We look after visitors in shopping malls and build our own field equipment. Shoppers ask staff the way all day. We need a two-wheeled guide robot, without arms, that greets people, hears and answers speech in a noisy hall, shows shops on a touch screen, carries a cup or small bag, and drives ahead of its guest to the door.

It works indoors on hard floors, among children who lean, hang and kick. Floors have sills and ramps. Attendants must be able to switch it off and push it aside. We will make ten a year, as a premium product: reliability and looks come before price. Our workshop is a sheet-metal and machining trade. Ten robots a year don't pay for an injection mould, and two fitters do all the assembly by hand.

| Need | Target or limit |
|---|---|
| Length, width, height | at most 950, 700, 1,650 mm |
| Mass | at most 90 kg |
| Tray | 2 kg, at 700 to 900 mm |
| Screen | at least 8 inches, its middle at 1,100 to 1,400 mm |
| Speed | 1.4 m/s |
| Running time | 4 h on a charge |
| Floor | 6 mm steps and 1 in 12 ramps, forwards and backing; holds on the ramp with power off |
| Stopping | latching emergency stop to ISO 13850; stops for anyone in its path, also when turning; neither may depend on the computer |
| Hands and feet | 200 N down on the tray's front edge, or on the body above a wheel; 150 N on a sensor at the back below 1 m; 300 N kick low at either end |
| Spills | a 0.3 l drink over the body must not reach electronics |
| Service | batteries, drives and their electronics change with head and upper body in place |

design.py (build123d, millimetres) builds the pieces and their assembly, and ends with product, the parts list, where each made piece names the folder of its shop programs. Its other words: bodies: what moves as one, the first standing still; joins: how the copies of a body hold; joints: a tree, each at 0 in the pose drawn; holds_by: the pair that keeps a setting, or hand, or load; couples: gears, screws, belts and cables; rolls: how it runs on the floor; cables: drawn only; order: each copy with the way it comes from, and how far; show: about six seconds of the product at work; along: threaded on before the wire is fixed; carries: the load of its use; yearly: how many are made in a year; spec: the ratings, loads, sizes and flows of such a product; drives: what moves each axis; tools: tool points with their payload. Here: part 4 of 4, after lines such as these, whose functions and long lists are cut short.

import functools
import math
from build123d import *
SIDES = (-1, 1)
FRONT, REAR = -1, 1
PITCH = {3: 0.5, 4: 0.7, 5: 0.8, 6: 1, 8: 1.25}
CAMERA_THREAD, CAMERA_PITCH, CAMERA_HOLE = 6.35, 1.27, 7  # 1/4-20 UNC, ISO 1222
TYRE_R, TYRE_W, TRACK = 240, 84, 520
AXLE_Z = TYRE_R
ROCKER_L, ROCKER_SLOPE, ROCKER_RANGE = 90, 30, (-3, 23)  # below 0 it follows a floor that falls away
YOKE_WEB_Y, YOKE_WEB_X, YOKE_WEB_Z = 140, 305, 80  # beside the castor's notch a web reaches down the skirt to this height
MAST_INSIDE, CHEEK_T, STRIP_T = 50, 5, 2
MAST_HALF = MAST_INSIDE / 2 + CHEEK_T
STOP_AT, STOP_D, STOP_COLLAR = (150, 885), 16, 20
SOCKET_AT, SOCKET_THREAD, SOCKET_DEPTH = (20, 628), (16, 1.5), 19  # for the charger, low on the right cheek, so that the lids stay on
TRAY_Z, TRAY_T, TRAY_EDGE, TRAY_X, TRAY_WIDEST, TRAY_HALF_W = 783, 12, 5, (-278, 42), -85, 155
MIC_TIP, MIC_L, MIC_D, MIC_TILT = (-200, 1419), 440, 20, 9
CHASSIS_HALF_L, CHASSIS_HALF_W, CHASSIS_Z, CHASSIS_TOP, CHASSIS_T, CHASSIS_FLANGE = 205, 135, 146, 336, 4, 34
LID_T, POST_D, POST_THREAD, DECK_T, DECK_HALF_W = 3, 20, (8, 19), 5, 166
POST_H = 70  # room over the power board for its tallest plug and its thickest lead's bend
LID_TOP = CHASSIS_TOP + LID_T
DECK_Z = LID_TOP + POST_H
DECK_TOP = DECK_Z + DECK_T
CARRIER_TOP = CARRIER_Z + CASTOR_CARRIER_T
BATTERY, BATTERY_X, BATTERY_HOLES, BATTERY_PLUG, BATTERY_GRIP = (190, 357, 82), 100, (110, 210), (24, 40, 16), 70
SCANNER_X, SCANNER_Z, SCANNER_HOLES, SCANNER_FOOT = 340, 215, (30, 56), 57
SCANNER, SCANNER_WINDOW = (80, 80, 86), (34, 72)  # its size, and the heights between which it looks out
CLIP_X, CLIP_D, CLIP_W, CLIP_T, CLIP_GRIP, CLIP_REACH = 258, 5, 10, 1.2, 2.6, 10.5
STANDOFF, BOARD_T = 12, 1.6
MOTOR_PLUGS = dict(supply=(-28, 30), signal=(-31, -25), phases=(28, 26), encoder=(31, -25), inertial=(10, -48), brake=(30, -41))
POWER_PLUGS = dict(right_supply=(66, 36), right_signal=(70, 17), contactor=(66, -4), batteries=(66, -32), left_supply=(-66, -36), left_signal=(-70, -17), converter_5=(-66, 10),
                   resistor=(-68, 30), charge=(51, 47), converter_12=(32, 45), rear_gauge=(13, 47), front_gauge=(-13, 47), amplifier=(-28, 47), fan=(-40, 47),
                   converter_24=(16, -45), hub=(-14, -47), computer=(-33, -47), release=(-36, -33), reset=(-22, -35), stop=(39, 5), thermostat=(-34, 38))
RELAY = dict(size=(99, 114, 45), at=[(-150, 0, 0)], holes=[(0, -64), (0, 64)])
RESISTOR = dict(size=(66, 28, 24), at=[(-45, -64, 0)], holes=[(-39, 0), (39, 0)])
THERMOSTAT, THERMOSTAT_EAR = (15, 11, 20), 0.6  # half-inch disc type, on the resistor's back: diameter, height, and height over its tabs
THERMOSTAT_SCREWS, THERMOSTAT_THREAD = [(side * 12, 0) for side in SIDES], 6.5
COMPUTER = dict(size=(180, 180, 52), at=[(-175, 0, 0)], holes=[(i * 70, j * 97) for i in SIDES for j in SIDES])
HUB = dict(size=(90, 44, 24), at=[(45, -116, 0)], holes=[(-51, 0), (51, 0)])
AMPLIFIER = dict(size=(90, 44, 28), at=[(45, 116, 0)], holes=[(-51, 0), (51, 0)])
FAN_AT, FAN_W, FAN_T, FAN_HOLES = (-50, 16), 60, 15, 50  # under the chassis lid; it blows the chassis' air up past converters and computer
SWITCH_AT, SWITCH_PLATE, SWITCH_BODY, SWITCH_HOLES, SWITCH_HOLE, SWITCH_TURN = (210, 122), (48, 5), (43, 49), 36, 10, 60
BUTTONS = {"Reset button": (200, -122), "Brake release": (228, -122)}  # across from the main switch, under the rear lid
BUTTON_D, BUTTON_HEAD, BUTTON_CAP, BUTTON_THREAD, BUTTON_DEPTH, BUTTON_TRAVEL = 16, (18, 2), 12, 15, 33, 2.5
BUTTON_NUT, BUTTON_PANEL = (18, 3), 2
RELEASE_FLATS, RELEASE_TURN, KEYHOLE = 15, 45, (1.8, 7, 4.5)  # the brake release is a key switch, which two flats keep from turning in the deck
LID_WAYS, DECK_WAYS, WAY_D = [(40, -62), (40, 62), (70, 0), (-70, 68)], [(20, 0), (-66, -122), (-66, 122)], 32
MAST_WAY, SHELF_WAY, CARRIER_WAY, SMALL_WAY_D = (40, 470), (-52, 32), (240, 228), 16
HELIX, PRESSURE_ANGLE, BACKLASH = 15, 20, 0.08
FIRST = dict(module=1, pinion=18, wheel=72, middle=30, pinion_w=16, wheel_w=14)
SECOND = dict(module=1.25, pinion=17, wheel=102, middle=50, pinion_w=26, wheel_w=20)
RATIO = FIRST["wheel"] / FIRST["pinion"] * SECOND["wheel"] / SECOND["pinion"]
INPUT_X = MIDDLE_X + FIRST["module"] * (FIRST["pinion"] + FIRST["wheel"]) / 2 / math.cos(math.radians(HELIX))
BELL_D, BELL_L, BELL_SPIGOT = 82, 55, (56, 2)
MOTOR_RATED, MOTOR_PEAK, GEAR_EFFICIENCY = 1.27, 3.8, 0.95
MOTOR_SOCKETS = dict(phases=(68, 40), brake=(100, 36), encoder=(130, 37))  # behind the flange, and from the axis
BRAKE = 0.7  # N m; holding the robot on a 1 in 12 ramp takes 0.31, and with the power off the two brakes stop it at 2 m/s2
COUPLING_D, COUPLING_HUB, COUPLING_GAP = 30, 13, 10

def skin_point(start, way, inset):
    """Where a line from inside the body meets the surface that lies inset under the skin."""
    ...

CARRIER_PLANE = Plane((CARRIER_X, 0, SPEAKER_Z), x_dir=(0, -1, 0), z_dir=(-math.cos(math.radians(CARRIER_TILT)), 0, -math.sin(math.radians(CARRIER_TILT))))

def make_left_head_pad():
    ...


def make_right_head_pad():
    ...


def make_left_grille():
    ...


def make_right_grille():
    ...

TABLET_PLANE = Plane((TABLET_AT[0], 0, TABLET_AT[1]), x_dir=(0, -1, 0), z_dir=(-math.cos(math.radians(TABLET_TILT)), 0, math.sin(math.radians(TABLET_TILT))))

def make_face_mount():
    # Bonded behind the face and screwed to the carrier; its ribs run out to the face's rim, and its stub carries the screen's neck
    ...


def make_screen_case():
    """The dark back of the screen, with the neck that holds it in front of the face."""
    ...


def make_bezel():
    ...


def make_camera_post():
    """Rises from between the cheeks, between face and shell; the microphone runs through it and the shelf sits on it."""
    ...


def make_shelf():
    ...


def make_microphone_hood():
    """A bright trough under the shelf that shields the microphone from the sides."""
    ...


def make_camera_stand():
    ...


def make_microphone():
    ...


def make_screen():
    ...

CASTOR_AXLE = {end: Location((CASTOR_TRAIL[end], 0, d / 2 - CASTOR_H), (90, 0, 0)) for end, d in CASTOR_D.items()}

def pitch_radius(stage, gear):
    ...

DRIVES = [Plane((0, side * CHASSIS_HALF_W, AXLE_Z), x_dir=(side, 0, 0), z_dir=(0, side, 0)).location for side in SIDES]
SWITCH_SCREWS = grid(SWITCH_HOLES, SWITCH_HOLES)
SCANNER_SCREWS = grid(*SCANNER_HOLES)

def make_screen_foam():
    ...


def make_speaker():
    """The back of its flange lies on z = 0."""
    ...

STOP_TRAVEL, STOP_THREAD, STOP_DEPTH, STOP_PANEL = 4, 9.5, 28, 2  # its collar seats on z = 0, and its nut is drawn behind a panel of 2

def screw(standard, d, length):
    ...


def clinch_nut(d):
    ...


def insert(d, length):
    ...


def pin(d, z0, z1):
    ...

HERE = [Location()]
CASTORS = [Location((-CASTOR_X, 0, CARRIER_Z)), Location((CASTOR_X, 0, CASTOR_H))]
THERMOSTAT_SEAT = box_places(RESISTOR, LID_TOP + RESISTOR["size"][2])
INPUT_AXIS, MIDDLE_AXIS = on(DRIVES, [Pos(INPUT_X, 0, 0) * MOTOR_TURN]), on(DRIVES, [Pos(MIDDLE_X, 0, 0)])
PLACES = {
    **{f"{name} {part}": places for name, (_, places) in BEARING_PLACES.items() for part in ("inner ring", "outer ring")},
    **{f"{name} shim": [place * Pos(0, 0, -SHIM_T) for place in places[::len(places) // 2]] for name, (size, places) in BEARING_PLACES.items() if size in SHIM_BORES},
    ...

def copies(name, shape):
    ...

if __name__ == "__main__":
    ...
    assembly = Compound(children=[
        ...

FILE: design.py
        make_left_head_pad(),  # Left head pad-1
        make_right_head_pad(),  # Right head pad-1
        *copies("Head pad insert", insert(4, 8)),  # Head pad insert
        *copies("Head pad screw", screw("ISO7380", 4, 12)),  # Head pad screw
        *copies("Speaker", make_speaker()),  # Speaker
        make_left_grille(),  # Left grille-1
        make_right_grille(),  # Right grille-1
        *copies("Speaker screw", screw("ISO7380", 3, 8)),  # Speaker screw
        make_face_mount(),  # Face mount-1
        *copies("Face mount screw", screw("ISO4762", 4, 10)),  # Face mount screw
        *copies("Neck insert", insert(4, 8)),  # Neck insert
        *copies("Neck screw", screw("ISO7380", 4, 10)),  # Neck screw
        make_screen_case(),  # Screen case-1
        *copies("Screen foam", make_screen_foam()),  # Screen foam
        *copies("Touch screen", make_screen()),  # Touch screen
        *copies("Bezel", make_bezel()),  # Bezel
        *copies("Bezel insert", insert(3, 6)),  # Bezel insert
        *copies("Bezel screw", screw("ISO7380", 3, 14)),  # Bezel screw
        make_camera_post(),  # Camera post-1
        *copies("Post screw", screw("ISO10642", 5, 16)),  # Post screw
        make_shelf(),  # Shelf-1
        *copies("Shelf screw", screw("ISO7380", 4, 10)),  # Shelf screw
        make_microphone_hood(),  # Microphone hood-1
        *copies("Hood nut", clinch_nut(4)),  # Hood nut
        *copies("Hood screw", screw("ISO7380", 4, 6)),  # Hood screw
        *copies("Camera stand", make_camera_stand()),  # Camera stand
        *copies("Stand screw", screw("ISO7380", CAMERA_THREAD, 31.75)),  # Stand screw
        *copies("Microphone", make_microphone()),  # Microphone
        *copies("Microphone screw", pin(4, -6, 0)),  # Microphone screw
    ])


# ======== Product

def named(name, half=None):
    """A piece's copies: all, or the first half (0: left or front), or the second (1)."""
    names = [f"{name}-{k + 1}" for k in range(len(PLACES.get(name, HERE)))]
    return names if half is None else names[half * len(names) // 2:(half + 1) * len(names) // 2]


def place_of(copy):
    name, _, number = copy.rpartition("-")
    return PLACES.get(name, HERE)[int(number) - 1]


def axis_of(place, way=(0, 0, 1)):
    return [round(v, 4) for v in (place * Pos(*way)).position - place.position]


def put(names, way=None, travel=60, **more):
    return [{"put": names if isinstance(names, list) else [names], **({"from": list(way), "travel": travel} if way else {}), **more}]


def along_axis(names, sign=1, travel=None):
    """Screws, nuts and the like, each coming in along its own z; those that share a direction share a step."""
    ways = {}
    for copy in names:
        ways.setdefault(tuple(axis_of(place_of(copy), (0, 0, sign))), []).append(copy)
    return [step for way, same in ways.items() for step in put(same, way, travel or 40)]


def group(name, *steps):
    return [{"group": name, "steps": [step for part in steps for step in part]}]


def joins(names, hosts, kind):
    """Each copy with its host; the copies are shared out evenly over the hosts."""
    return [[copy, hosts[k * len(hosts) // len(names)], kind] for k, copy in enumerate(names)]


X, Y, Z = Vector(1, 0, 0), Vector(0, 1, 0), Vector(0, 0, 1)


def drive_steps(k):
    out, one = Y * SIDES[k], lambda name: named(name, k)

    def bearing(name, index, way):
        return put([one(f"{name} inner ring")[index], one(f"{name} outer ring")[index]], way, 80)

    def screwed_in(name, axis, stage, hand):  # helical teeth turn into mesh
        return put(name, out, 80, lead=hand * 2 * math.pi * pitch_radius(stage, "wheel") / math.tan(math.radians(HELIX)), at=list(axis.position))

    return [
        *group(f"input {k}", put(one("Input shaft")), bearing("Input bearing", 0, -out)),
        *group(f"middle {k}", put(one("Middle shaft")), along_axis(one("Middle key")), put(one("Middle gear"), -out), bearing("Middle bearing", 0, -out)),
        *group(f"output {k}", put(one("Output shaft")), along_axis(one("Output key")), put(one("Output gear"), -out, 80), bearing("Axle tail bearing", 0, -out), bearing("Axle main bearing", 0, out)),
        *group(f"cover {k}", put(one("Gear cover")), put(one("Output seal"), -out)),
        *group(f"motor {k}", put(one("Motor case") + one("Motor rotor")), put(one("Motor coupling hub"), out), along_axis(one("Coupling screw")[1:], travel=15), put(one("Coupling spider"), out)),
        *group(f"drive {k}", put(one("Gear case")), put(one("Case dowel"), out), put(one("Input seal"), out, 80),
               put(one("Input bearing shim") + one("Middle bearing shim") + one("Axle tail bearing shim"), out, 80), put(f"@input {k}", out, 100),
               screwed_in(f"@middle {k}", MIDDLE_AXIS[k], FIRST, -1), screwed_in(f"@output {k}", DRIVES[k], SECOND, 1),
               bearing("Input bearing", 1, out), bearing("Middle bearing", 1, out), put(one("Gasket"), out, 100), put(f"@cover {k}", out, 100),
               along_axis(one("Cover screw")), put(one("Seal ring"), out, 80), put(one("End cap"), -out), along_axis(one("Input key"), travel=10), put(one("Gearbox coupling hub"), -out),
               along_axis(one("Coupling screw")[:1], travel=15), put(one("Motor bell"), -out), put(f"@motor {k}", -out), along_axis(one("Motor screw"), travel=160)),
        *put(f"@drive {k}", out, 240), *along_axis(one("Gearbox bolt"), travel=100),
    ]


def castor_steps(k):
    one, castor = lambda name: named(name, k), ("Front castor", "Rear castor")[k]
    unit = [f"{castor} {part}-1" for part in ("plate", "fork", "rocker", "wheel") if f"{castor} {part}" in PLACES]
    return [
        *group(f"scanner {k}", put(one("Scanner bracket")), put(one("Scanner"), Z), along_axis(one("Scanner screw"))),
        *group(f"castor {k}", put(one("Castor carrier")), along_axis(one("Carrier grommet")), put("Castor pad-1", -Z) if k else [], put(unit, -Z),
               along_axis(named(f"{castor} bolt")), *[put(one("Castor nut")[j::2], path=[[0, 0, -13], [0, side * 140, 0]]) for j, side in enumerate(SIDES)],
               put(f"@scanner {k}", Z), along_axis(one("Scanner bracket screw")), put(one("Cable clip"), Z), along_axis(one("Clip washer")), along_axis(one("Clip screw"))),
        *put(f"@castor {k}", X * SIDES[k], 80), *along_axis(one("Carrier pin")), *along_axis(one("Carrier washer")), *along_axis(one("Carrier bolt")), *along_axis(one("Carrier nut"), travel=20),
    ]


def hatch_steps(k):
    out, one = Y * SIDES[k], lambda name: named(name, k)
    return [*group(f"hatch {k}", put(one("Motor hatch")), along_axis(one("Motor board standoff"), -1), put(one("Motor board"), -out), along_axis(one("Motor board screw"))),
            *put(f"@hatch {k}", out, 220), *along_axis(one("Hatch screw"))]


def wheel_steps(k):
    out, one = Y * SIDES[k], lambda name: named(name, k)
    return [*along_axis(one("Hub key"), travel=10), *put(one("Hub"), out), *put(one("Hub washer"), out), *put(one("Hub nut"), out), *put(one("Rim") + one("Tyre"), out, 120),
            *along_axis(one("Wheel washer")), *along_axis(one("Wheel bolt")), *put(one("Wheel disc"), out), *put(one("Disc washer"), out), *put(one("Disc screw"), out)]


FORWARD, SCREEN_OUT = CARRIER_PLANE.z_dir, TABLET_PLANE.z_dir
# Drives, motor boards, skirts, lids, wheels and batteries go in after the upper shell and the head, and so come out without them.
# Screws that have no lock nut or locking washer take medium-strength thread locker.
ORDER = [
    *put("Chassis-1"), *along_axis(named("Gearbox nut") + named("Hatch nut") + named("Battery nut"), travel=20), *along_axis(named("Lid nut"), travel=10),
    *along_axis(named("Inertial unit standoff"), -1), *put("Inertial unit-1", Z, 200), *along_axis(named("Inertial unit screw")), *castor_steps(0), *castor_steps(1),
    *group("chassis lid", put("Chassis lid-1"), along_axis(named("Converter nut")), along_axis(named("Power board standoff"), -1), put(named("Lid grommet"), Z),
           put(named("Deck post"), Z), along_axis(named("Lower post washer")), along_axis(named("Lower post screw")),
           put(["Converter 24 V-1", "Converter 12 V-1", "Converter 5 V-1", "Contactor-1", "Safety relay-1", "Brake resistor-1"], Z), along_axis(named("Converter screw")),
           put("Thermostat-1", Z), along_axis(named("Thermostat screw")), put(["Fan frame-1", "Fan rotor-1"], -Z), along_axis(named("Fan screw")), along_axis(named("Fan nut"))),
    *put("@chassis lid", Z), *along_axis(named("Lid screw")),
    *group("stop plate", put("Stop plate-1"), along_axis(named("Stop plate nut"))),
    *group("right cheek", put("Right cheek-1"), put("@stop plate", -Y), along_axis(named("Stop plate screw")), put(["Stop button body-1", "Stop button head-1"], Y),
           put("Stop button nut-1", -Y), put("Stop button contacts-1", -Y), put("Charge socket-1", Y)),
    *group("rear strip", put("Rear strip-1"), along_axis(["Camera grommet-2"]), put("Rear camera bracket-1", X), along_axis(["Camera bracket screw-1"]), along_axis(["Camera bracket nut-1"])),
    *group("mast", put("Left cheek-1"), put(named("Mast spacer"), Y), along_axis(named("Cheek screw", 0)), put("@right cheek", Y), along_axis(named("Cheek screw", 1)),
           along_axis(named("Mast grommet") + named("Head grommet")), put("Front strip-1", -X, 100), put("@rear strip", X, 100),
           along_axis([*named("Strip screw"), "Camera bracket screw-2", "Camera grommet-1"])),
    *group("deck", put("Deck-1"), put(named("Deck grommet"), Z), put("@mast", Z), *[along_axis(named(f"Foot {name}")) for name in ("washer", "bolt", "nut")],
           put(["Computer-1", "USB hub-1", "Amplifier-1"], Z), along_axis(named("Deck screw")),
           *[put([f"{name} body-1", f"{name} cap-1"], Z) + put(f"{name} nut-1", -Z) for name in BUTTONS],
           put("Main switch contacts-1", -Z), put(["Main switch plate-1", "Main switch knob-1"], Z), along_axis(named("Switch screw"))),
    *put("@deck", Z), *along_axis(named("Upper post washer")), *along_axis(named("Upper post screw")),
    *put("Power board-1", path=[[0, 0, POST_H + 3], [150, 0, 80]]), *along_axis(named("Power board screw")),
    *put("Board guard-1", path=[[0, 0, 28], [150, 0, 80]]), *along_axis(named("Guard screw")),
    *[step for k, side in enumerate(("Left", "Right")) for step in (
        *group(f"collar {k}", put(f"{side} collar-1"), along_axis(named("Collar magnet")[k::2])), *put(f"@collar {k}", Y * SIDES[k]), *along_axis(named("Collar screw", k)))],
    *group("upper shell", put("Upper shell-1"), put(["Front ledge-1", "Rear ledge-1", "Left arch prop-1", "Right arch prop-1"], -Z, 380), along_axis(named("Ledge magnet"))),
    *put("@upper shell", Z, 1060), *along_axis(named("Ledge screw") + named("Arch prop screw")), *put(named("Drain hose"), in_place="threaded"),
    *[step for k, side in enumerate(("Left", "Right")) for step in group(f"tray arm {k}", put(f"{side} tray arm-1"), along_axis(named("Arm nut", k)))],
    *group("front camera", put("Front camera bracket-1"), along_axis(["Depth camera-1"]), along_axis(["Camera screw-1"])),
    *group("tray", put("Tray-1"), along_axis(named("Tray insert")), put("@tray arm 0", -Z, 100), put("@tray arm 1", -Z, 100), put("@front camera", -Z, 100),
           along_axis(named("Tray screw"), travel=100)),
    *put("@tray", -X, 180), *along_axis(named("Arm screw")), *along_axis(["Depth camera-2"]), *along_axis(["Camera screw-2"]),
    *put("Camera post-1", Z, 80), *along_axis(named("Post screw")),
    *group("head carrier", put("Head carrier-1"), along_axis(named("Screen grommet")), put(named("Speaker"), FORWARD), put(["Left grille-1", "Right grille-1"], FORWARD), along_axis(named("Speaker screw"))),
    *put("@head carrier", FORWARD), *along_axis(named("Head carrier screw")),
    *group("head shell", put("Head shell-1"), put(["Left head pad-1", "Right head pad-1"], FORWARD, 250), along_axis(named("Head pad insert"))),
    *put("@head shell", X, 280), *along_axis(named("Head pad screw")),
    *group("face", put("Face mount-1"), along_axis(named("Neck insert")), put("Face panel-1", -X, 120)), *put("@face", -X, 220), *along_axis(named("Face mount screw"), travel=80),
    *group("bezel", put("Bezel-1"), along_axis(named("Bezel insert"))),
    *group("screen", put("Screen case-1"), put(named("Screen foam"), SCREEN_OUT), put("Touch screen-1", SCREEN_OUT), put("@bezel", SCREEN_OUT), along_axis(named("Bezel screw"))),
    *put("@screen", -X, 140), *put(named("Neck screw"), path=[[0, 0, -90], [-300, 0, 0]]),
    *group("hood", put("Microphone hood-1"), along_axis(named("Hood nut"), travel=6)),
    *group("shelf", put("Shelf-1"), put("Camera grommet-3", Z), put("@hood", -Z), along_axis(named("Hood screw")), put("Camera stand-1", Z), put("Depth camera-3", Z), along_axis(named("Stand screw"), travel=90)),
    *put("@shelf", -X, 120), *along_axis(named("Shelf screw")), *along_axis(["Microphone-1"], -1, MIC_L), *along_axis(named("Microphone screw"), travel=12),
    *drive_steps(0), *drive_steps(1), *hatch_steps(0), *hatch_steps(1), *wheel_steps(0), *wheel_steps(1), *put(named("Battery"), -Z, 120), *along_axis(named("Battery screw"), travel=100),
    *[step for k, end in enumerate(("Front", "Rear")) for step in (
        *group(f"skirt {k}", put(f"{end} skirt-1"), put(f"{end} yoke-1", -X * SIDES[k], 150), along_axis(named("Yoke insert", k))),
        *put(f"@skirt {k}", X * SIDES[k], 260), *along_axis(named("Yoke screw", k)),
        *group(f"lid {k}", put(f"{end} lid-1"), along_axis(named("Lid magnet", k), -1)), *put(f"@lid {k}", path=[[0, 0, 14], [SIDES[k] * 150, 0, 60]]))],
]


def cable(d, *corners, finish="black rubber"):
    """A lead along straight runs, bent at each corner to a little over three diameters."""
    points = [Vector(*p) for p in corners]
    ways = [(b - a).normalized() for a, b in zip(points, points[1:])]
    through = [(points[0], ways[0])]
    for corner, before, after in zip(points[1:], ways, ways[1:]):
        tangent = 3.2 * d * math.tan(math.radians(before.get_angle(after)) / 2)
        through += [(corner - before * tangent, before), (corner + after * tangent, after)]
    through.append((points[-1], ways[-1]))
    return {"d": d, "finish": finish, "through": [["frame", [round(v, 1) for v in p], [round(v, 3) for v in way]] for p, way in through]}


def plug(board_place, xy, rise):
    """A lead's way out of a board: the plug, and the corner that lies rise above it."""
    return [tuple((board_place * Pos(*xy, BOARD_T + z)).position) for z in (0, rise)]


# Heights at which leads cross the power board; each bend begins above its plug, which stands 12 to 24 high
LOW, LIGHT, MEDIUM, HEAVY = (DECK_Z - drop for drop in (32, 25, 16, 8))


def power(name, z):
    return plug(PLACES["Power board"][0], POWER_PLUGS[name], z - CHASSIS_TOP - STANDOFF - BOARD_T)


def up_mast(y, dx, top):
    return [(x + dx, y, z) for x, z in ((42, 570), (100, 760), (126, 900), (134, 1040)) if z <= top]


def from_deck(side, dx, dz, y, top_of):
    """From the top of the hub or the amplifier, through the cheek and into the mast."""
    x, z = MAST_WAY[0] + dx, MAST_WAY[1] + dz
    return [(x, side * 116, DECK_TOP + top_of["size"][2]), (x, side * 116, z), (x, y, z)]


def drive_cables(k):
    s, motor_board, name, (way_x, way_y) = SIDES[k], PLACES["Motor board"][k], ("left", "right")[k], LID_WAYS[k]
    supply, signal, signal_plug = (way_x - 2, way_y + s * 6), (way_x + 5, way_y - s * 6), power(f"{name}_signal", (LIGHT, MEDIUM)[k])[::-1]
    signal_z = signal_plug[0][2]

    def down_to(socket, z):
        behind, out = MOTOR_SOCKETS[socket]
        return [(s * INPUT_X, s * (CHASSIS_HALF_W - BELL_L - behind), height) for height in (z, AXLE_Z + out)]

    return [
        cable(7, *plug(motor_board, MOTOR_PLUGS["phases"], 54), (s * 20, s * 40, 308), *down_to("phases", 308), finish="orange rubber"),
        cable(5, *plug(motor_board, MOTOR_PLUGS["encoder"], 44), (0, s * 48, 296), (s * 90, s * 34, 296), (s * 90, -s * 30, 296), *down_to("encoder", 296), finish="green rubber"),
        cable(3, *plug(motor_board, MOTOR_PLUGS["brake"], 30), (s * 10, s * 62, 287), (s * 104, s * 44, 287), (s * 104, -s * 2, 287), *down_to("brake", 287)),
        cable(7, *plug(motor_board, MOTOR_PLUGS["supply"], 47), (-s * 110, s * 85, 316), (*supply, 316), (*supply, HEAVY), (96, s * 73, HEAVY), *power(f"{name}_supply", HEAVY)[::-1], finish="red rubber"),
        cable(5, *plug(motor_board, MOTOR_PLUGS["signal"], 29), (-s * 130, s * 100, 304), (*signal, 304), (*signal, signal_z), (120, s * 80, signal_z),
              (signal_plug[0][0] - 23, s * 84, signal_z), *signal_plug, finish="grey rubber"),
    ]


SWITCH_TERMINALS, SWITCH_SIDE = (SWITCH_AT[0] - SWITCH_BODY[0] / 2, SWITCH_AT[1] - SWITCH_BODY[0] / 4), SWITCH_AT[1] - SWITCH_BODY[0] / 2
PACK_PLUG_Z, COMPUTER_TOP = CHASSIS_Z + BATTERY_PLUG[2], DECK_TOP + COMPUTER["size"][2]
SCANNER_BACK, RELAY_BACK = SCANNER_X - SCANNER[0] / 2, RELAY["at"][0][0] + RELAY["size"][0] / 2
ENCODER_Y, ENCODER_Z = MOTOR_SOCKETS["encoder"][0] + BELL_L - CHASSIS_HALF_W, AXLE_Z + MOTOR_SOCKETS["encoder"][1] - 4


def to_safety_relay(lane, *corners):
    """A lead that ends by rising in one of four lanes through the lid to the safety relay's inputs."""
    (dx, dy), (way_x, way_y) = lane, LID_WAYS[3]
    x, y, inboard, z = way_x + 5 * dx, way_y + 5 * dy, 44 + 5 * dy, LID_TOP + 25 + 5 * dx
    return cable(5, *corners, (x, inboard, corners[-1][2]), (x, inboard, 297), (x, y, 324), (x, y, z), (RELAY_BACK + 10, inboard, z), (RELAY_BACK, inboard, z), finish="yellow rubber")


def thermostat_wire(s):
    x, y, z = (THERMOSTAT_SEAT[0] * Pos(-s * 6, 3.2, THERMOSTAT[2] - 4)).position
    return cable(2, *[(a, b + s * 1.5, c) for a, b, c in (*power("thermostat", MEDIUM), (110, -34, MEDIUM), (30, -37, z), (x, -37, z))], (x, y, z), finish="yellow rubber")


def scanner_cable(s):
    (x, z), clip_z, under, over = CARRIER_WAY, CARRIER_TOP + CLIP_T + CLIP_D / 2, DECK_Z - 11, COMPUTER_TOP - 7
    clipped = [(SCANNER_BACK, 0, z), (290, 0, z), (274, 0, clip_z), (235, 0, clip_z), (x, 60, clip_z), (x, 100, z), (x, 156, z), (x, 156, under)]
    return cable(5, *[(s * a, s * b, c) for a, b, c in clipped], (-72 + s * 45, s * 156, under), (-72, s * 128, under), (-72, s * 128, over), (-130, s * 90, over), finish="grey rubber")


def up_to_button(name):
    return [(*BUTTONS[name], DECK_TOP - BUTTON_DEPTH - drop) for drop in (15, 0)]


# Rails. The main switch breaks the plus of each battery and of the charger with two contacts in series; the minus wires pass it unbroken. At 0 nothing on the power board is live.
#   A pack's voltage leaves it only in its 2.5 mm2 lead to that switch, behind the pack's own 25 A fuse; its thin lead carries isolated CAN alone. Leads that differ end in plugs that differ.
# Drive: battery 1, 73 V, 17 A peak, through the switch, a 20 A fuse on the power board and the contactor to both motor boards.
#   A 47 ohm PTC fills the link first, and the contactor closes 0.2 s later. From 85 V a chopper burns braking energy that the pack refuses in the brake resistor, 480 W at most.
#   The resistor has a 3 A fuse: a 1 in 12 ramp asks 2 A rms, a stuck chopper draws 4.9 A, and with that fuse blown the contactor stays open.
#   The thermostat on the resistor lies in the contactor's coil circuit; at 90 C it opens the contactor and the precharge, and the safety relay then stays out until it is reset.
# Equipment: both batteries through a diode each, so that the fuller one gives and they empty together; 73 V, 3 A, through a 5 A fuse to three converters, whose outputs return to the power board:
#   24 V 5 A for the computer (and through it the touch screen) and, behind a 2.5 A fuse, the stop circuit, the scanners and the brakes; 12 V 5 A for the amplifier and the fan;
#   5 V 6 A for the USB hub and its three cameras. 133 W of equipment and 45 W of driving empty the 760 Wh in 4.3 h.
# Each motor (7 A rated, 21 A peak) has its phase, encoder and brake leads to its own motor board; the encoder's second output goes to the safety relay, which feeds it.
# The inertial unit plugs into the right board; the left one is the same board, so its plug stays free.
# Each motor board makes its own 12, 5 and 3.3 V. The signal leads carry CAN and the go, enable and release lines; CAN and go reach the computer in its supply lead.
# Stop, category 1: two of the button's opening contacts drop the safety relay, which has its 24 V and 0 V from the stop plug. Its instant contact drops the go line, and the motor boards
#   themselves brake at 1.5 m/s2, as they do after 0.2 s without a command. After 1 s its two delayed contacts cut the contactor's coil and the enable line.
#   The relay pulls in again only when the reset button is pressed and the contactor's mirror contact shows it open.
# Protective stop: each scanner's yellow lead carries its 24 V, its two safe outputs and its choice of field, and its grey one the ranges for the computer. A leg in a field stops the robot
#   as the button does, without the computer, until the field has been clear for 2 s. The relay picks the fields by the encoders: 1.1 m ahead at 1.4 m/s, where a stop takes 0.8 m,
#   0.4 m at 0.3 m/s, and 0.2 m wider than each tyre. The scanners can't see beside the wheels, so the relay trips above 0.3 m/s when a wheel runs backward, as in a turn on the spot.
# Brakes, 24 V 0.3 A each: the enable line feeds them and each controller switches its own, so a stop, a dead board, a blown fuse, a flat pack or the main switch lets the springs apply them.
#   The brake release opens them for pushing only while its key is held turned, and drops the safety relay meanwhile. It has its 24 V through the stop button's third contact,
#   so that button applies the brakes even then. Without any power the robot can be pushed against them with 160 N.
# The amplifier drives the two speakers and takes the microphone.
# A charger of 80 V 3 A feeds each pack's main lead through the socket, the main switch, a blocking diode and a 4 A fuse on the pack's side of that diode; the switch stands at 1 for it.
#   Its plug bridges the pilot pin to 0 V, and a transistor on the power board then drops the safety relay: the robot can't drive while it is plugged in.
# The leads are tied every 150 mm, and those of hatches and batteries have a loop that lets these come out; they are drawn taut
CABLES = [
    *drive_cables(0), *drive_cables(1),
    cable(8, (-BATTERY_X, 0, PACK_PLUG_Z), (-BATTERY_X, 0, 190), (64, 0, 190), (64, 0, LIGHT), (112, 88, LIGHT), (*SWITCH_TERMINALS, LIGHT), finish="red rubber"),
    cable(8, (BATTERY_X, 0, PACK_PLUG_Z), (BATTERY_X, 0, 178), (76, 0, 205), (76, 0, LOW - 2), (112, 88, LOW - 2), (*SWITCH_TERMINALS, LOW - 2), finish="red rubber"),
    cable(4, (-BATTERY_X, -12, PACK_PLUG_Z), (-BATTERY_X, -12, 180), (66, -8.5, 180), (66, -8.5, LIGHT), *power("front_gauge", LIGHT)[::-1], finish="grey rubber"),
    cable(4, (BATTERY_X, -12, PACK_PLUG_Z), (BATTERY_X, -12, 180), (74, -8.5, 200), (74, -8.5, LOW), *power("rear_gauge", LOW)[::-1], finish="grey rubber"),
    cable(8, *power("batteries", HEAVY), (SWITCH_AT[0], SWITCH_SIDE, HEAVY), finish="red rubber"),
    cable(6, *power("charge", MEDIUM), (195, 51, MEDIUM), (195, SWITCH_SIDE, MEDIUM), finish="red rubber"),
    cable(6, (224, SWITCH_SIDE, HEAVY), (224, 43, HEAVY), (108, 43, HEAVY), (84, 24, HEAVY), (64, 8, MEDIUM), (SOCKET_AT[0], 8, MEDIUM), (SOCKET_AT[0], 8, 560), (SOCKET_AT[0], -14, 590),
          (SOCKET_AT[0], -14, SOCKET_AT[1]), (SOCKET_AT[0], MAST_HALF - SOCKET_DEPTH, SOCKET_AT[1]), finish="red rubber"),
    cable(8, *power("contactor", HEAVY), (126, 108, HEAVY), (82, 118, 370), finish="red rubber"),
    cable(5, *power("resistor", MEDIUM), (116, -52, MEDIUM), (76, -42, 352), (24, -42, 352), (8, -64, 352), (-12, -64, 352), finish="red rubber"),
    *map(thermostat_wire, SIDES),
    cable(6, *power("converter_24", MEDIUM), (130, 0, MEDIUM), (0, -30, MEDIUM), (0, -104, 362), (-26, -104, 362)),
    cable(6, *power("converter_12", MEDIUM), (0, 36, MEDIUM), (0, 104, 362), (-26, 104, 362)),
    cable(6, *power("converter_5", MEDIUM), (130, -98, MEDIUM), (104, -104, 364)),
    cable(4, (-82, 70, 168), (-95, 70, 168), *plug(PLACES["Motor board"][1], MOTOR_PLUGS["inertial"], 44)[::-1], finish="grey rubber"),
    cable(6, *power("computer", HEAVY), (-14, -40, HEAVY), (-24, -100, MEDIUM), (-68, -116, MEDIUM), (-68, -116, COMPUTER_TOP - 17), (-100, -90, COMPUTER_TOP - 17)),
    cable(4, *power("hub", LIGHT), (140, -21, LIGHT), (110, -21, LIGHT), (-14, -34, LIGHT), (-14, -86, LIGHT), (-59, -122, LIGHT), (-59, -122, DECK_TOP + 17), (0, -122, DECK_TOP + 17)),
    cable(4, *power("amplifier", HEAVY), (50, 22, HEAVY), (-20, 40, HEAVY), (-20, 90, HEAVY), (-59, 122, MEDIUM), (-59, 122, DECK_TOP + 17), (0, 122, DECK_TOP + 17)),
    cable(3, *power("fan", LOW), (33, -46, LOW), (33, -55, 352), (33, -55, 328), (6, FAN_AT[1], 328), (FAN_AT[0] + FAN_W / 2, FAN_AT[1], 328)),
    *[cable(4, (-125, s * 90, DECK_TOP + 13), (-125, s * 106, DECK_TOP + 13), (0, s * 106, DECK_TOP + 13), finish="grey rubber") for s in SIDES],
    *map(scanner_cable, SIDES),
    to_safety_relay((-1, -1), (-SCANNER_BACK, 22, CARRIER_WAY[1]), (-230, 22, CARRIER_WAY[1]), (-170, 22, 202)),
    to_safety_relay((1, 1), (SCANNER_BACK, 22, CARRIER_WAY[1]), (230, 22, CARRIER_WAY[1]), (170, 22, 202), (0, 22, 202)),
    to_safety_relay((-1, 1), (9 - INPUT_X, ENCODER_Y, ENCODER_Z)),
    to_safety_relay((1, -1), (INPUT_X - 9, -ENCODER_Y, ENCODER_Z), (50, -ENCODER_Y, ENCODER_Z)),
    cable(6, *power("stop", LIGHT), (150, 0, LIGHT), (120, 0, 368), (90, -24, 352), (RELAY_BACK, -24, 352), finish="yellow rubber"),
    cable(4, *power("reset", LOW), (203, -50, LOW), (204, -92, LOW), *up_to_button("Reset button"), finish="yellow rubber"),
    cable(4, *power("release", LOW), (228, -58, LOW), (228, -92, LOW), *up_to_button("Brake release"), finish="yellow rubber"),
    cable(5, (RELAY_BACK, -8, 352), (20, -8, 352), (20, -8, 520), *up_mast(-18, 10, 760), (STOP_AT[0], -20.5, 830), (STOP_AT[0], -20.5, STOP_AT[1]),
          (STOP_AT[0], MAST_INSIDE / 2 - STOP_DEPTH, STOP_AT[1]), finish="yellow rubber"),
    cable(5, (-110, 0, COMPUTER_TOP), (-110, 0, 500), (5, 0, 500), *up_mast(0, -12, 900), (132, 0, 1060), (130, 0, 1130), (102, 0, 1210), (102, 0, 1246), (-98, 0, 1246)),
    cable(4, *from_deck(-1, -7, -4, -6, HUB), (33, -6, 570), (90, -6, 720), (90, -6, 742), (50, -6, 756), (20, 0, 767), (-150, 0, 761), (-172, 0, 769), (-189, 0, 767)),
    cable(4, *from_deck(-1, 7, -4, -12, HUB), (60, -12, 570), (125, -6, 700), (135, 0, 738), (185, 0, 738), (204, 0, 733)),
    cable(4, *from_deck(-1, 0, 7, 6, HUB), *up_mast(6, 0, 1040), (126, 6, 1085), (126, 6, 1127), (126, 42, 1127), (98, 36, 1215), (68, 36, 1295), (30, 34, 1350), (30, 32, 1366),
          (42, 30, 1382), (42, 30, 1416), (-52, 32, 1416), (-52, 32, 1473), (-71, 32, 1473)),
    *[cable(3, *from_deck(1, s * 7, -4, 14, AMPLIFIER), *up_mast(14 + s * 2, -16, 900), (110, s * 12, 950), (130, s * 12, 1020), (130, s * 12, 1060), (122, s * 12, 1123), (122, s * 48, 1123), (107, s * 66, 1118)) for s in SIDES],
    cable(2.5, *from_deck(1, 0, 7, 10, AMPLIFIER), *up_mast(11, -6, 900), (140, 11, 960), (142, -14, 1000), (136, -14, 1060), (126, -14, 1127), (126, -40, 1127), (98, -36, 1215), (68, -36, 1295), (33, -24, 1345), (30, -22, 1369),
          (62, -20, 1369), (92, -8, 1336), (130, 0, 1308), (175, 0, 1298), (220, 0, 1306), (254, 0, 1328), (256, 0, 1347), (234.6, 0, 1350.2)),
]


def made(folder, material, finish, **more):
    return {"folder": folder, "material": material, "finish": finish, **more}


def bought(name, material, finish, grams, **more):
    return {"bought": name, "material": material, "finish": finish, "grams": grams, **more}


def tapped(d, points, z0, z1, pitch=None):
    return [{"male": False, "d": d, "pitch": pitch or PITCH[d], "from": [x, y, z0], "to": [x, y, z1]} for x, y in points]


COUPLING_THREAD = {"male": False, "d": 4, "pitch": PITCH[4], "from": [0, 7.5, -COUPLING_HUB / 2], "to": [0, COUPLING_D / 2, -COUPLING_HUB / 2]}


def male(d, pitch, z0, z1):
    return [{"male": True, "d": d, "pitch": pitch, "from": [0, 0, z0], "to": [0, 0, z1]}]


def camera_screw(size, length):
    return bought(f"button head screw 1/4-20 UNC x {size}", "steel", "blackened steel", 5, threads=male(CAMERA_THREAD, CAMERA_PITCH, 0, -length))


SHEET, BAR, GEAR_STEEL = "aluminium 5052-H32", "aluminium 6061-T6", "case-hardening steel 16MnCr5"
WHITE, BLACK, CHARCOAL, GREY = "white plastic", "#161616 plastic", "#2c2c2e paint", "#9a9a9a plastic"
MOTOR = f"brushless servo motor, 60 flange, 72 V 400 W, 1.27 N m rated, 3.8 N m peak, 3000 rpm, with two-output safety encoder and spring-applied brake {BRAKE} N m, 24 V 7 W"
WHEEL = "pneumatic wheel 480 x 84 on a 13 inch three-bolt rim, 90 kg"
CASTOR = "hooded swivel castor, top plate 100 x 85, 150 x 36 polyurethane on ball bearings, 120 kg"
SPRUNG_CASTOR = "sprung and damped swivel castor, top plate 100 x 85, 125 x 36 polyurethane on ball bearings, torsion spring 220 to 285 N, 38 mm of travel between stops"
STOP = "emergency stop button 16 mm, 30 mm head, twist release, 3 NC"
RESET = "panel push button 16 mm, momentary, flush, 3 A"
RELEASE = "panel key switch 16 mm, 2 positions, spring return, one changeover contact, 3 A"
FAN = "axial fan 60 x 60 x 15, 12 V 1.6 W"
SWITCH = "rotary cam switch 20 A, 2 positions 0-1, 6-pole, plate 48 x 48"

PIECES = {
    # Body. The shells that are black inside are formed from two-layer sheet.
    "Upper shell": made("upper_shell", "ABS", WHITE, inside=BLACK),
    "Front skirt": made("front_skirt", "ABS", WHITE, inside=BLACK),
    "Rear skirt": made("rear_skirt", "ABS", WHITE, inside=BLACK),
    "Front lid": made("front_lid", "ABS", WHITE),
    "Rear lid": made("rear_lid", "ABS", WHITE),
    "Front ledge": made("front_ledge", "PA12", BLACK),
    "Rear ledge": made("rear_ledge", "PA12", BLACK),
    "Left arch prop": made("left_arch_prop", "PA12", BLACK),
    "Right arch prop": made("right_arch_prop", "PA12", BLACK),
    "Arch prop screw": {"bought": "ISO4762 M4x12"},
    "Front yoke": made("front_yoke", "PA12", BLACK),
    "Rear yoke": made("rear_yoke", "PA12", BLACK),
    "Left collar": made("left_collar", "PA12", BLACK),
    "Right collar": made("right_collar", "PA12", BLACK),
    "Drain hose": bought("silicone hose 8 x 11, 220 long", "silicone", "black rubber", 11, flexible=True),
    "Lid magnet": {"bought": "MAGNET 8x3"},
    "Ledge magnet": {"bought": "MAGNET 8x3"},
    "Collar magnet": {"bought": "MAGNET 8x3"},
    "Ledge screw": {"bought": "ISO4762 M4x12"},
    "Yoke insert": {"bought": "INSERT M5x10"},
    "Yoke screw": {"bought": "ISO4762 M5x16"},
    "Collar screw": {"bought": "ISO4762 M5x10"},
    # Chassis
    "Chassis": made("chassis", SHEET, "black paint"),
    "Chassis lid": made("chassis_lid", SHEET, "black paint"),
    "Lid nut": {"bought": "CLINCH M6"},
    "Lid screw": {"bought": "ISO4762 M6x12"},
    "Lid grommet": bought("rubber grommet 32 x 28 for a 3 mm panel", "rubber", "black rubber", 2),
    "Battery": bought("lithium iron phosphate pack 73 V 380 Wh, 25 A, fused, with protection board, thermistor and isolated CAN gauge, one port for load and charge", "ABS", BLACK, 5100),
    "Battery nut": {"bought": "CLINCH M6"},
    "Battery screw": {"bought": "ISO4762 M6x80"},
    "Inertial unit": bought("inertial measuring unit, six axes, 3.3 V 0.1 W", "aluminium", "orange paint", 25),
    "Inertial unit standoff": {"bought": "STANDOFF M3x12"},
    "Inertial unit screw": {"bought": "ISO4762 M3x8"},
    "Motor hatch": made("motor_hatch", SHEET, "black paint"),
    "Hatch nut": {"bought": "CLINCH M5"},
    "Hatch screw": {"bought": "ISO4762 M5x10"},
    "Motor board": made("motor_board", "FR4", "green"),
    "Motor board standoff": {"bought": "STANDOFF M3x12"},
    "Motor board screw": {"bought": "ISO4762 M3x8"},
    # Drives
    "Gear case": made("gear_case", BAR, "black anodised aluminium"),
    "Gear cover": made("gear_cover", BAR, "black anodised aluminium"),
    "Gasket": made("gasket", "card", "grey"),
    "Case dowel": {"bought": "ISO2338 5x16"},
    "Cover screw": {"bought": "ISO4762 M5x25"},
    "Gearbox bolt": {"bought": "ISO4762 M6x90"},
    "Gearbox nut": {"bought": "CLINCH M6"},
    "Input shaft": made("input_shaft", GEAR_STEEL, "steel"),
    "Middle shaft": made("middle_shaft", GEAR_STEEL, "steel"),
    "Middle gear": made("middle_gear", GEAR_STEEL, "steel"),
    "Output shaft": made("output_shaft", "alloy steel 42CrMo4", "steel"),
    "Output gear": made("output_gear", GEAR_STEEL, "steel"),
    "Input key": bought("parallel key DIN6885 A 3 x 3 x 10, steel C45", "steel", "steel", 0.7),
    "Middle key": bought("parallel key DIN6885 A 5 x 5 x 12, steel C45", "steel", "steel", 2.2),
    "Output key": bought("parallel key DIN6885 A 8 x 7 x 20, steel C45", "steel", "steel", 8),
    "Hub key": bought("parallel key DIN6885 A 8 x 7 x 25, steel C45", "steel", "steel", 10),
    "Input bearing inner ring": {"bought": "BEARING 6001"},
    "Input bearing outer ring": {"bought": "BEARING 6001"},
    "Middle bearing inner ring": {"bought": "BEARING 6002"},
    "Middle bearing outer ring": {"bought": "BEARING 6002"},
    "Axle tail bearing inner ring": {"bought": "BEARING 6004"},
    "Axle tail bearing outer ring": {"bought": "BEARING 6004"},
    "Axle main bearing inner ring": {"bought": "BEARING 6205"},
    "Axle main bearing outer ring": {"bought": "BEARING 6205"},
    "Input bearing shim": bought("shim ring DIN988 20 x 28 x 0.5", "steel", "steel", 1.2),
    "Middle bearing shim": bought("shim ring DIN988 22 x 32 x 0.5", "steel", "steel", 1.7),
    "Axle tail bearing shim": bought("shim ring DIN988 30 x 42 x 0.5", "steel", "steel", 2.7),
    "Input seal": bought("rotary shaft seal 11 x 22 x 7, type A, nbr", "rubber", "black rubber", 4),
    "Output seal": bought("rotary shaft seal 30 x 42 x 7, type A, nbr", "rubber", "black rubber", 10),
    "End cap": bought("gearbox end cap VK 22 x 7, nbr", "rubber", "black rubber", 4),
    "Seal ring": bought("inner ring IR 25 x 30 x 17, hardened and plunge-ground", "bearing steel 100Cr6", "steel", 28),
    "Motor bell": made("motor_bell", BAR, "aluminium"),
    "Motor case": bought(MOTOR, "aluminium", "black paint", 1380),
    "Motor rotor": bought(MOTOR, "steel", "steel", 440),
    "Motor screw": {"bought": "ISO4762 M5x70"},
    "Motor coupling hub": bought("jaw coupling hub, size 14, bore 14 with keyway", "aluminium", "aluminium", 24, threads=[COUPLING_THREAD]),
    "Gearbox coupling hub": bought("jaw coupling hub, size 14, bore 10 with keyway", "aluminium", "aluminium", 27, threads=[COUPLING_THREAD]),
    "Coupling screw": {"bought": "ISO4026 M4x8"},
    "Coupling spider": bought("jaw coupling spider, size 14, 92 Shore A, 7.5 N m", "TPU", "red rubber", 5),
    # Wheels and castors
    "Hub": made("hub", "steel C45", "zinc steel"),
    "Hub washer": bought("wedge-locking washer pair M20, 21.4 x 39 x 3.4", "steel", "zinc steel", 20),
    "Hub nut": {"bought": "ISO4035 M20x1.5"},
    "Rim": bought(WHEEL, "aluminium", "#161616 paint", 1900),
    "Tyre": bought(WHEEL, "rubber", "black rubber", 2500),
    "Wheel washer": bought("wedge-locking washer pair M8, 8.7 x 16.6 x 2.5", "steel", "zinc steel", 2.8),
    "Wheel bolt": {"bought": "ISO4762 M8x20"},
    "Wheel disc": made("wheel_disc", "ABS", "#222222 plastic"),
    "Disc washer": bought("large or penny washer M6, 25 x 1.5", "steel", "blackened steel", 5.4),
    "Disc screw": {"bought": "ISO7380 M6x12", "finish": "blackened steel"},
    "Castor carrier": made("castor_carrier", "structural steel S355", "black paint"),
    "Carrier grommet": bought("rubber grommet 16 x 12 for a 5 mm panel", "rubber", "black rubber", 1),
    "Carrier washer": {"bought": "ISO7089 M8"},
    "Carrier bolt": {"bought": "ISO4762 M8x25"},
    "Carrier nut": {"bought": "ISO7040 M8"},
    "Carrier pin": bought("slotted spring pin ISO 8752 6 x 10, heavy duty", "spring steel", "blackened steel", 1.4),
    "Castor pad": made("castor_pad", SHEET, "black paint"),
    "Front castor plate": bought(SPRUNG_CASTOR, "steel", "black paint", 370),
    "Front castor fork": bought(SPRUNG_CASTOR, "steel", "#161616 paint", 520),
    "Front castor rocker": bought(SPRUNG_CASTOR, "steel", "#161616 paint", 490),
    "Front castor wheel": bought(SPRUNG_CASTOR, "polyurethane", "black rubber", 450),
    "Front castor bolt": {"bought": "ISO4762 M8x20"},
    "Rear castor plate": bought(CASTOR, "steel", "black paint", 400),
    "Rear castor fork": bought(CASTOR, "steel", "#161616 paint", 950),
    "Rear castor wheel": bought(CASTOR, "polyurethane", "black rubber", 620),
    "Rear castor bolt": {"bought": "ISO4762 M8x25"},
    "Castor nut": {"bought": "ISO7040 M8"},
    # Sensors, supply and computer
    "Scanner": bought("safety laser scanner, PL d, 275 degrees, switched fields to 3 m, two safe outputs, ranges to 25 m by Ethernet, 24 V 4 W", "aluminium", "#161616 paint", 600,
                      threads=tapped(4, SCANNER_SCREWS, 0, 8)),
    "Scanner bracket": made("scanner_bracket", SHEET, "black paint"),
    "Scanner screw": {"bought": "ISO4762 M4x8"},
    "Scanner bracket screw": {"bought": "ISO4762 M5x8"},
    "Cable clip": bought("nylon P-clip 5 mm, 10 wide, M4, black", "PA6", BLACK, 0.6, flexible=True),
    "Clip washer": {"bought": "ISO7089 M4"},
    "Clip screw": {"bought": "ISO4762 M4x8"},
    "Power board": made("power_board", "FR4", "green"),
    "Power board standoff": {"bought": "STANDOFF M3x12"},
    "Power board screw": {"bought": "ISO4762 M3x8"},
    "Converter 24 V": bought("DC-DC converter 72 V to 24 V 120 W", "aluminium", "aluminium", 300),
    "Converter 12 V": bought("DC-DC converter 72 V to 12 V 60 W", "aluminium", "aluminium", 280),
    "Converter 5 V": bought("DC-DC converter 72 V to 5 V 30 W", "aluminium", "aluminium", 260),
    "Contactor": bought("DC contactor 100 V 50 A with mirror contact, coil 24 V 3 W", "PBT", BLACK, 190),
    "Safety relay": bought("configurable safety relay, 24 V 6 W, three two-channel inputs, two-axis speed monitor, monitored reset, one instant contact and two delayed 1 s, 3 A, screw flanges",
                           "PA6", "yellow plastic", 380),
    "Brake resistor": bought("aluminium-housed braking resistor 15 ohm, 100 W, 1 kW for 5 s", "aluminium", "aluminium", 115,
                             threads=tapped(3, THERMOSTAT_SCREWS, RESISTOR["size"][2], RESISTOR["size"][2] - THERMOSTAT_THREAD)),
    "Thermostat": bought("bimetal disc thermostat, 90 C, opens when hot, 10 A", "phenolic", BLACK, 6.1),
    "Thermostat screw": {"bought": "ISO4762 M3x6"},
    "Converter nut": {"bought": "CLINCH M4"},
    "Converter screw": {"bought": "ISO4762 M4x8"},
    "Deck post": made("deck_post", BAR, "aluminium"),
    "Lower post washer": {"bought": "ISO7089 M8"},
    "Lower post screw": {"bought": "ISO4762 M8x20"},
    "Upper post washer": {"bought": "ISO7089 M8"},
    "Upper post screw": {"bought": "ISO4762 M8x20"},
    "Deck": made("deck", SHEET, "black paint"),
    "Deck grommet": bought("rubber grommet 32 x 28 for a 5 mm panel", "rubber", "black rubber", 3),
    "Computer": bought("fanless mini-ITX computer with CAN, two Ethernet ports and wireless LAN, 24 V 60 W", "aluminium", "dark grey paint", 1800),

    "USB hub": bought("industrial USB hub, four ports, 5 V 15 W", "steel", "dark grey paint", 160),
    "Amplifier": bought("USB audio amplifier 2 x 5 W with microphone input, 12 V 15 W", "aluminium", "dark grey paint", 150),
    "Main switch contacts": bought(SWITCH, "PA6", BLACK, 90, threads=tapped(4, SWITCH_SCREWS, -DECK_T, -DECK_T - 12)),
    "Main switch plate": bought(SWITCH, "PA6", "yellow plastic", 12),
    "Main switch knob": bought(SWITCH, "PA6", "red plastic", 10),
    "Switch screw": {"bought": "ISO7380 M4x16"},
    "Charge socket": bought("push-pull circular connector, 3 shrouded pins, panel, front mount, 250 V, 10 A, 5000 matings", "brass", "blackened steel", 22, threads=male(*SOCKET_THREAD, 0, -15)),
    **{f"{name} {part}": bought(unit, *rest, **more) for name, unit in zip(BUTTONS, (RESET, RELEASE)) for part, *rest, more in (
        ("body", "stainless steel 304", "stainless steel", 13.7, {"threads": male(BUTTON_D, 1, 0, -BUTTON_THREAD)}), ("cap", "stainless steel 304", "stainless steel", 2.3, {}),
        ("nut", "brass", "nickel", 2.4, {"threads": tapped(BUTTON_D, [(0, 0)], -BUTTON_PANEL, -BUTTON_PANEL - BUTTON_NUT[1], 1)}))},
    "Deck screw": {"bought": "ISO4762 M4x8"},
    "Board guard": made("board_guard", SHEET, "black paint"),
    "Guard screw": {"bought": "ISO4762 M4x8"},
    "Fan frame": bought(FAN, "PBT", BLACK, 24),
    "Fan rotor": bought(FAN, "PBT", BLACK, 17),
    "Fan screw": {"bought": "ISO4762 M4x25"},
    "Fan nut": {"bought": "ISO10511 M4"},
    # Mast and tray
    "Left cheek": made("left_cheek", SHEET, CHARCOAL),
    "Right cheek": made("right_cheek", SHEET, CHARCOAL),
    "Front strip": made("front_strip", SHEET, "#161616 paint"),
    "Rear strip": made("rear_strip", SHEET, "#161616 paint"),
    "Mast spacer": made("mast_spacer", BAR, "aluminium"),
    "Cheek screw": {"bought": "ISO10642 M5x16", "finish": "blackened steel"},
    "Strip screw": {"bought": "ISO7380 M4x12", "finish": "blackened steel"},
    "Foot washer": {"bought": "ISO7089 M8"},
    "Foot bolt": {"bought": "ISO4762 M8x25"},
    "Foot nut": {"bought": "ISO7040 M8"},
    "Mast grommet": bought("rubber grommet 32 x 28 for a 5 mm panel", "rubber", "black rubber", 3),
    "Head grommet": bought("rubber grommet 16 x 12 for a 5 mm panel", "rubber", "black rubber", 1),
    "Camera grommet": bought("rubber grommet 16 x 12 for a 2 mm panel", "rubber", "black rubber", 1),
    "Stop plate": made("stop_plate", SHEET, "black paint"),
    "Stop plate nut": {"bought": "CLINCH M5"},
    "Stop plate screw": {"bought": "ISO10642 M5x12", "finish": "blackened steel"},
    "Stop button body": bought(STOP, "PA6", BLACK, 5, threads=male(STOP_D, 1, -0.5, -STOP_THREAD)),
    "Stop button contacts": bought(STOP, "PA6", "grey plastic", 5),
    "Stop button head": bought(STOP, "PA6", "red plastic", 6),
    "Stop button nut": bought(STOP, "PA6", "grey plastic", 1.5, threads=tapped(STOP_D, [(0, 0)], -STOP_PANEL - 3.9, -STOP_PANEL, 1)),
    "Left tray arm": made("left_tray_arm", SHEET, "#161616 paint"),
    "Right tray arm": made("right_tray_arm", SHEET, "#161616 paint"),
    "Arm nut": {"bought": "CLINCH M5"},
    "Arm screw": {"bought": "ISO10642 M5x12", "finish": "blackened steel"},
    "Tray": made("tray", "ABS", WHITE),
    "Tray insert": {"bought": "INSERT M4x8"},
    "Tray screw": {"bought": "ISO7380 M4x10", "finish": "blackened steel"},
    "Front camera bracket": made("front_camera_bracket", SHEET, "#161616 paint"),
    "Rear camera bracket": made("rear_camera_bracket", SHEET, "#161616 paint"),
    "Camera bracket screw": {"bought": "ISO7380 M4x12", "finish": "blackened steel"},
    "Camera bracket nut": {"bought": "ISO10511 M4"},
    "Depth camera": bought("depth camera bar, USB 5 V 2.5 W, 1/4-20 socket", "ABS", BLACK, 170, threads=tapped(CAMERA_THREAD, [(0, 0)], 0, 9, CAMERA_PITCH)),
    "Camera screw": camera_screw("7/16", 11.1),
    # Head
    "Head shell": made("head_shell", "ABS", WHITE, inside=BLACK),
    "Face panel": made("face_panel", "ABS", GREY),
    "Head carrier": made("head_carrier", SHEET, "black paint"),
    "Screen grommet": bought("rubber grommet 16 x 12 for a 4 mm panel", "rubber", "black rubber", 1),
    "Head carrier screw": {"bought": "ISO7380 M4x12"},
    "Left head pad": made("left_head_pad", "PA12", BLACK),
    "Right head pad": made("right_head_pad", "PA12", BLACK),
    "Head pad insert": {"bought": "INSERT M4x8"},
    "Head pad screw": {"bought": "ISO7380 M4x12"},
    "Speaker": bought("full-range loudspeaker 66 x 66 x 20, neodymium, 4 ohm, 5 W", "steel", "black paint", 60),
    "Left grille": made("left_grille", "PA12", "#858585 plastic"),
    "Right grille": made("right_grille", "PA12", "#858585 plastic"),
    "Speaker screw": {"bought": "ISO7380 M3x8"},
    "Face mount": made("face_mount", "PA12", BLACK),
    "Face mount screw": {"bought": "ISO4762 M4x10"},
    "Neck insert": {"bought": "INSERT M4x8"},
    "Neck screw": {"bought": "ISO7380 M4x10", "finish": "blackened steel"},
    "Screen case": made("screen_case", "PA12", "#4a4a4a plastic"),
    "Screen foam": bought("self-adhesive foam tape 180 x 10 x 2", "foam", "black rubber", 0.5),
    "Touch screen": bought("touch screen 9 inch, USB-C, 5 V 5 W", "glass", "#262626 plastic", 380),
    "Bezel": made("bezel", "PA12", WHITE),
    "Bezel insert": {"bought": "INSERT M3x6"},
    "Bezel screw": {"bought": "ISO7380 M3x14", "finish": "blackened steel"},
    "Camera post": made("camera_post", BAR, "#161616 anodised"),
    "Post screw": {"bought": "ISO10642 M5x16", "finish": "blackened steel"},
    "Shelf": made("shelf", SHEET, "#161616 paint"),
    "Shelf screw": {"bought": "ISO7380 M4x10", "finish": "blackened steel"},
    "Microphone hood": made("microphone_hood", SHEET, "#a8a8a8 paint"),
    "Hood nut": {"bought": "CLINCH M4"},
    "Hood screw": {"bought": "ISO7380 M4x6", "finish": "blackened steel"},
    "Camera stand": made("camera_stand", BAR, "#161616 anodised"),
    "Stand screw": camera_screw("1 1/4", 31.75),
    "Microphone": bought("shotgun microphone 20 x 440, 5 V", "aluminium", "#1e1e1e paint", 240),
    "Microphone screw": {"bought": "ISO4026 M4x6", "finish": "blackened steel"},
}

JOINS = [
    *joins(named("Gearbox nut") + named("Lid nut") + named("Hatch nut") + named("Battery nut") + named("Inertial unit standoff"), ["Chassis-1"], "press"),
    *joins(named("Carrier pin"), ["Chassis-1"], "press"), *joins(named("Carrier pin"), named("Castor carrier"), "press"),
    *joins(named("Converter nut") + named("Power board standoff"), ["Chassis lid-1"], "press"),
    *joins(named("Arm nut"), ["Left tray arm-1", "Right tray arm-1"], "press"), *joins(named("Hood nut"), ["Microphone hood-1"], "press"),
    *[join for name, host in (("Case dowel", "Gear case"), ("Input seal", "Gear case"), ("End cap", "Gear case"), ("Output seal", "Gear cover"), ("Middle gear", "Middle shaft"), ("Output gear", "Output shaft"),
                              ("Input bearing inner ring", "Input shaft"), ("Middle bearing inner ring", "Middle shaft"), ("Axle tail bearing inner ring", "Output shaft"),
                              ("Axle main bearing inner ring", "Output shaft"),
                              ("Motor board standoff", "Motor hatch"), ("Stop plate nut", "Stop plate"), ("Tray insert", "Tray"), ("Neck insert", "Face mount"), ("Bezel insert", "Bezel"))
      for join in joins(named(name), named(host), "press")],
    *joins(named("Head pad insert"), ["Left head pad-1", "Right head pad-1"], "press"), *joins(named("Yoke insert"), ["Front yoke-1", "Rear yoke-1"], "press"),
    *joins(named("Drain hose"), ["Left collar-1", "Right collar-1"], "press"),
    *joins(["Front ledge-1", "Rear ledge-1", "Left arch prop-1", "Right arch prop-1"], ["Upper shell-1"], "glue"), *joins(["Front yoke-1", "Rear yoke-1"], ["Front skirt-1", "Rear skirt-1"], "glue"),
    *joins(["Left head pad-1", "Right head pad-1"], ["Head shell-1"], "glue"), ["Face mount-1", "Face panel-1", "glue"], *joins(named("Screen foam"), ["Screen case-1"], "glue"),
    *joins(named("Ledge magnet"), ["Front ledge-1", "Rear ledge-1"], "glue"), *joins(named("Collar magnet"), ["Left collar-1", "Right collar-1"] * 2, "glue"),
    *joins(named("Lid magnet"), ["Front lid-1", "Rear lid-1"], "glue"),
    *joins(named("Lid magnet"), [copy for k in (0, 1) for name in ("Ledge magnet", "Collar magnet") for copy in named(name, k)], "magnet"),
]

TURNING = {
    "wheel": ("Output shaft", "Output gear", "Output key", "Axle tail bearing inner ring", "Axle main bearing inner ring", "Seal ring", "Hub key", "Hub", "Hub washer", "Hub nut", "Rim", "Tyre", "Wheel washer",
              "Wheel bolt", "Wheel disc", "Disc washer", "Disc screw"),
    "middle shaft": ("Middle shaft", "Middle gear", "Middle key", "Middle bearing inner ring"),
    "motor": ("Input shaft", "Input key", "Input bearing inner ring", "Gearbox coupling hub", "Coupling screw", "Coupling spider", "Motor coupling hub", "Motor rotor"),
}
HANDS, CASTOR_ENDS = ("left", "right"), ("front", "rear")
WHEEL_RATED, WHEEL_PEAK = (round(torque * RATIO * GEAR_EFFICIENCY) for torque in (MOTOR_RATED, MOTOR_PEAK))


def hinge(name, place, carrier="frame", **more):
    return {"name": name, "type": "hinge", "on": carrier, "moves": name, "at": list(place.position), "axis": axis_of(place), **more}


product = {
    "name": "Two-wheeled mall guide robot",
    "yearly": 10,
    "pieces": PIECES,
    "bodies": {
        "frame": ["Chassis-1"],
        **{f"{hand} {body}": [copy for name in names for copy in named(name, k)] for k, hand in enumerate(HANDS) for body, names in TURNING.items()},
        **{f"{end} {body}": [f"{end.title()} castor {part}-1"] for end in CASTOR_ENDS for body, part in (("swivel", "fork"), ("castor wheel", "wheel"))},
        "front rocker": ["Front castor rocker-1"], "stop button": ["Stop button head-1"], "main switch": ["Main switch knob-1"], "fan": ["Fan rotor-1"],
        **{name.lower(): [f"{name} cap-1"] for name in BUTTONS},
    },
    "joins": JOINS,
    "joints": [
        *[hinge(f"{hand} {body}", axes[k]) | {"axis": [0, 1, 0]} for k, hand in enumerate(HANDS) for body, axes in zip(TURNING, (DRIVES, MIDDLE_AXIS, INPUT_AXIS))],
        *[hinge(f"{end} swivel", CASTORS[k]) for k, end in enumerate(CASTOR_ENDS)],
        hinge("front rocker", PLACES["Front castor rocker"][0], "front swivel", range=list(ROCKER_RANGE), holds_by=["Front castor rocker-1", "Front castor fork-1"]),
        *[hinge(f"{end} castor wheel", PLACES[f"{end.title()} castor wheel"][0] * axle, carrier) for end, axle, carrier in zip(CASTOR_ENDS, CASTOR_AXLE.values(), ("front rocker", "rear swivel"))],
        {"name": "stop button", "type": "slide", "on": "frame", "moves": "stop button", "at": [STOP_AT[0], MAST_HALF, STOP_AT[1]], "axis": [0, -1, 0], "range": [0, STOP_TRAVEL],
         "holds_by": ["Stop button head-1", "Stop button body-1"]},
        hinge("main switch", PLACES["Main switch knob"][0], range=[0, SWITCH_TURN], holds_by=["Main switch knob-1", "Main switch plate-1"]),
        hinge("fan", PLACES["Fan rotor"][0]),
        {"name": "reset button", "type": "slide", "on": "frame", "moves": "reset button", "at": [*BUTTONS["Reset button"], DECK_TOP + BUTTON_HEAD[1]], "axis": [0, 0, -1], "range": [0, BUTTON_TRAVEL],
         "holds_by": ["Reset button cap-1", "Reset button body-1"]},
        hinge("brake release", PLACES["Brake release cap"][0], range=[-RELEASE_TURN, 0], holds_by=["Brake release cap-1", "Brake release body-1"]),  # its own spring holds it at 0
    ],
    "couples": [couple for k, hand in enumerate(HANDS) for couple in (
        {"follows": f"{hand} middle shaft", "drive": f"{hand} wheel", "ratio": -SECOND["wheel"] / SECOND["pinion"], "between": [f"Middle shaft-{k + 1}", f"Output gear-{k + 1}"]},
        {"follows": f"{hand} motor", "drive": f"{hand} middle shaft", "ratio": -FIRST["wheel"] / FIRST["pinion"], "between": [f"Input shaft-{k + 1}", f"Middle gear-{k + 1}"]})],
    "drives": [{"joint": f"{hand} wheel", "by": [f"Motor case-{k + 1}", f"Motor rotor-{k + 1}"], "rated": WHEEL_RATED, "peak": WHEEL_PEAK, "brake": True,
                "speed": round(math.degrees(1400 / TYRE_R))} for k, hand in enumerate(HANDS)],  # limited to 1.4 m/s
    "rolls": {"along": [-1, 0, 0], "wheels": [["left wheel", "Tyre-1"], ["right wheel", "Tyre-2"], *[[f"{end} castor wheel", f"{end.title()} castor wheel-1"] for end in CASTOR_ENDS]]},
    "tools": [{"on": "Tray-1", "at": [TRAY_WIDEST, 0, TRAY_Z + TRAY_T], "payload_kg": 2}],
    "carries": [{"on": ["Tray-1"], "newtons": 20}],
    "cables": CABLES,
    "order": ORDER,
    "show": [{"move": {"roll": 800}, "seconds": 1.5}, {"move": {"front swivel": 180, "rear swivel": 180}, "seconds": 1}, {"move": {"roll": 0}, "seconds": 3},
             {"move": {"front swivel": 360, "rear swivel": 360}, "seconds": 1}],
    "spec": {"size": [851, 604, 1485], "grams": 77000, "volts": 73, "watts": 180, "run_hours": 4,
             "loads": [{"on": "Tray-1", "newtons": 200, "way": [0, 0, -1], "at": [TRAY_X[0] + 20, 0, TRAY_Z + TRAY_T]},  # someone leans on it
                       {"on": "Depth camera-2", "newtons": 150, "way": [0, 0, -1]}, {"on": "Touch screen-1", "newtons": 100, "way": list(-SCREEN_OUT)},
                       {"on": "Upper shell-1", "newtons": 200, "way": [0, 0, -1], "at": list(skin_point((0, 232, AXLE_Z), (0, 0, 1), 0))},  # or on the body, over a wheel
                       {"on": "Front skirt-1", "newtons": 300, "way": [1, 0, 0], "at": list(skin_point((0, YOKE_WEB_Y, YOKE_WEB_Z + 10), (FRONT, 0, 0), 0))},  # a kick
                       {"on": "Microphone-1", "newtons": 200, "way": [0, 0, -1], "at": [MIC_TIP[0] + 10, 0, MIC_TIP[1]]},
                       {"joint": "left wheel", "newton_metres": WHEEL_PEAK}]},
}
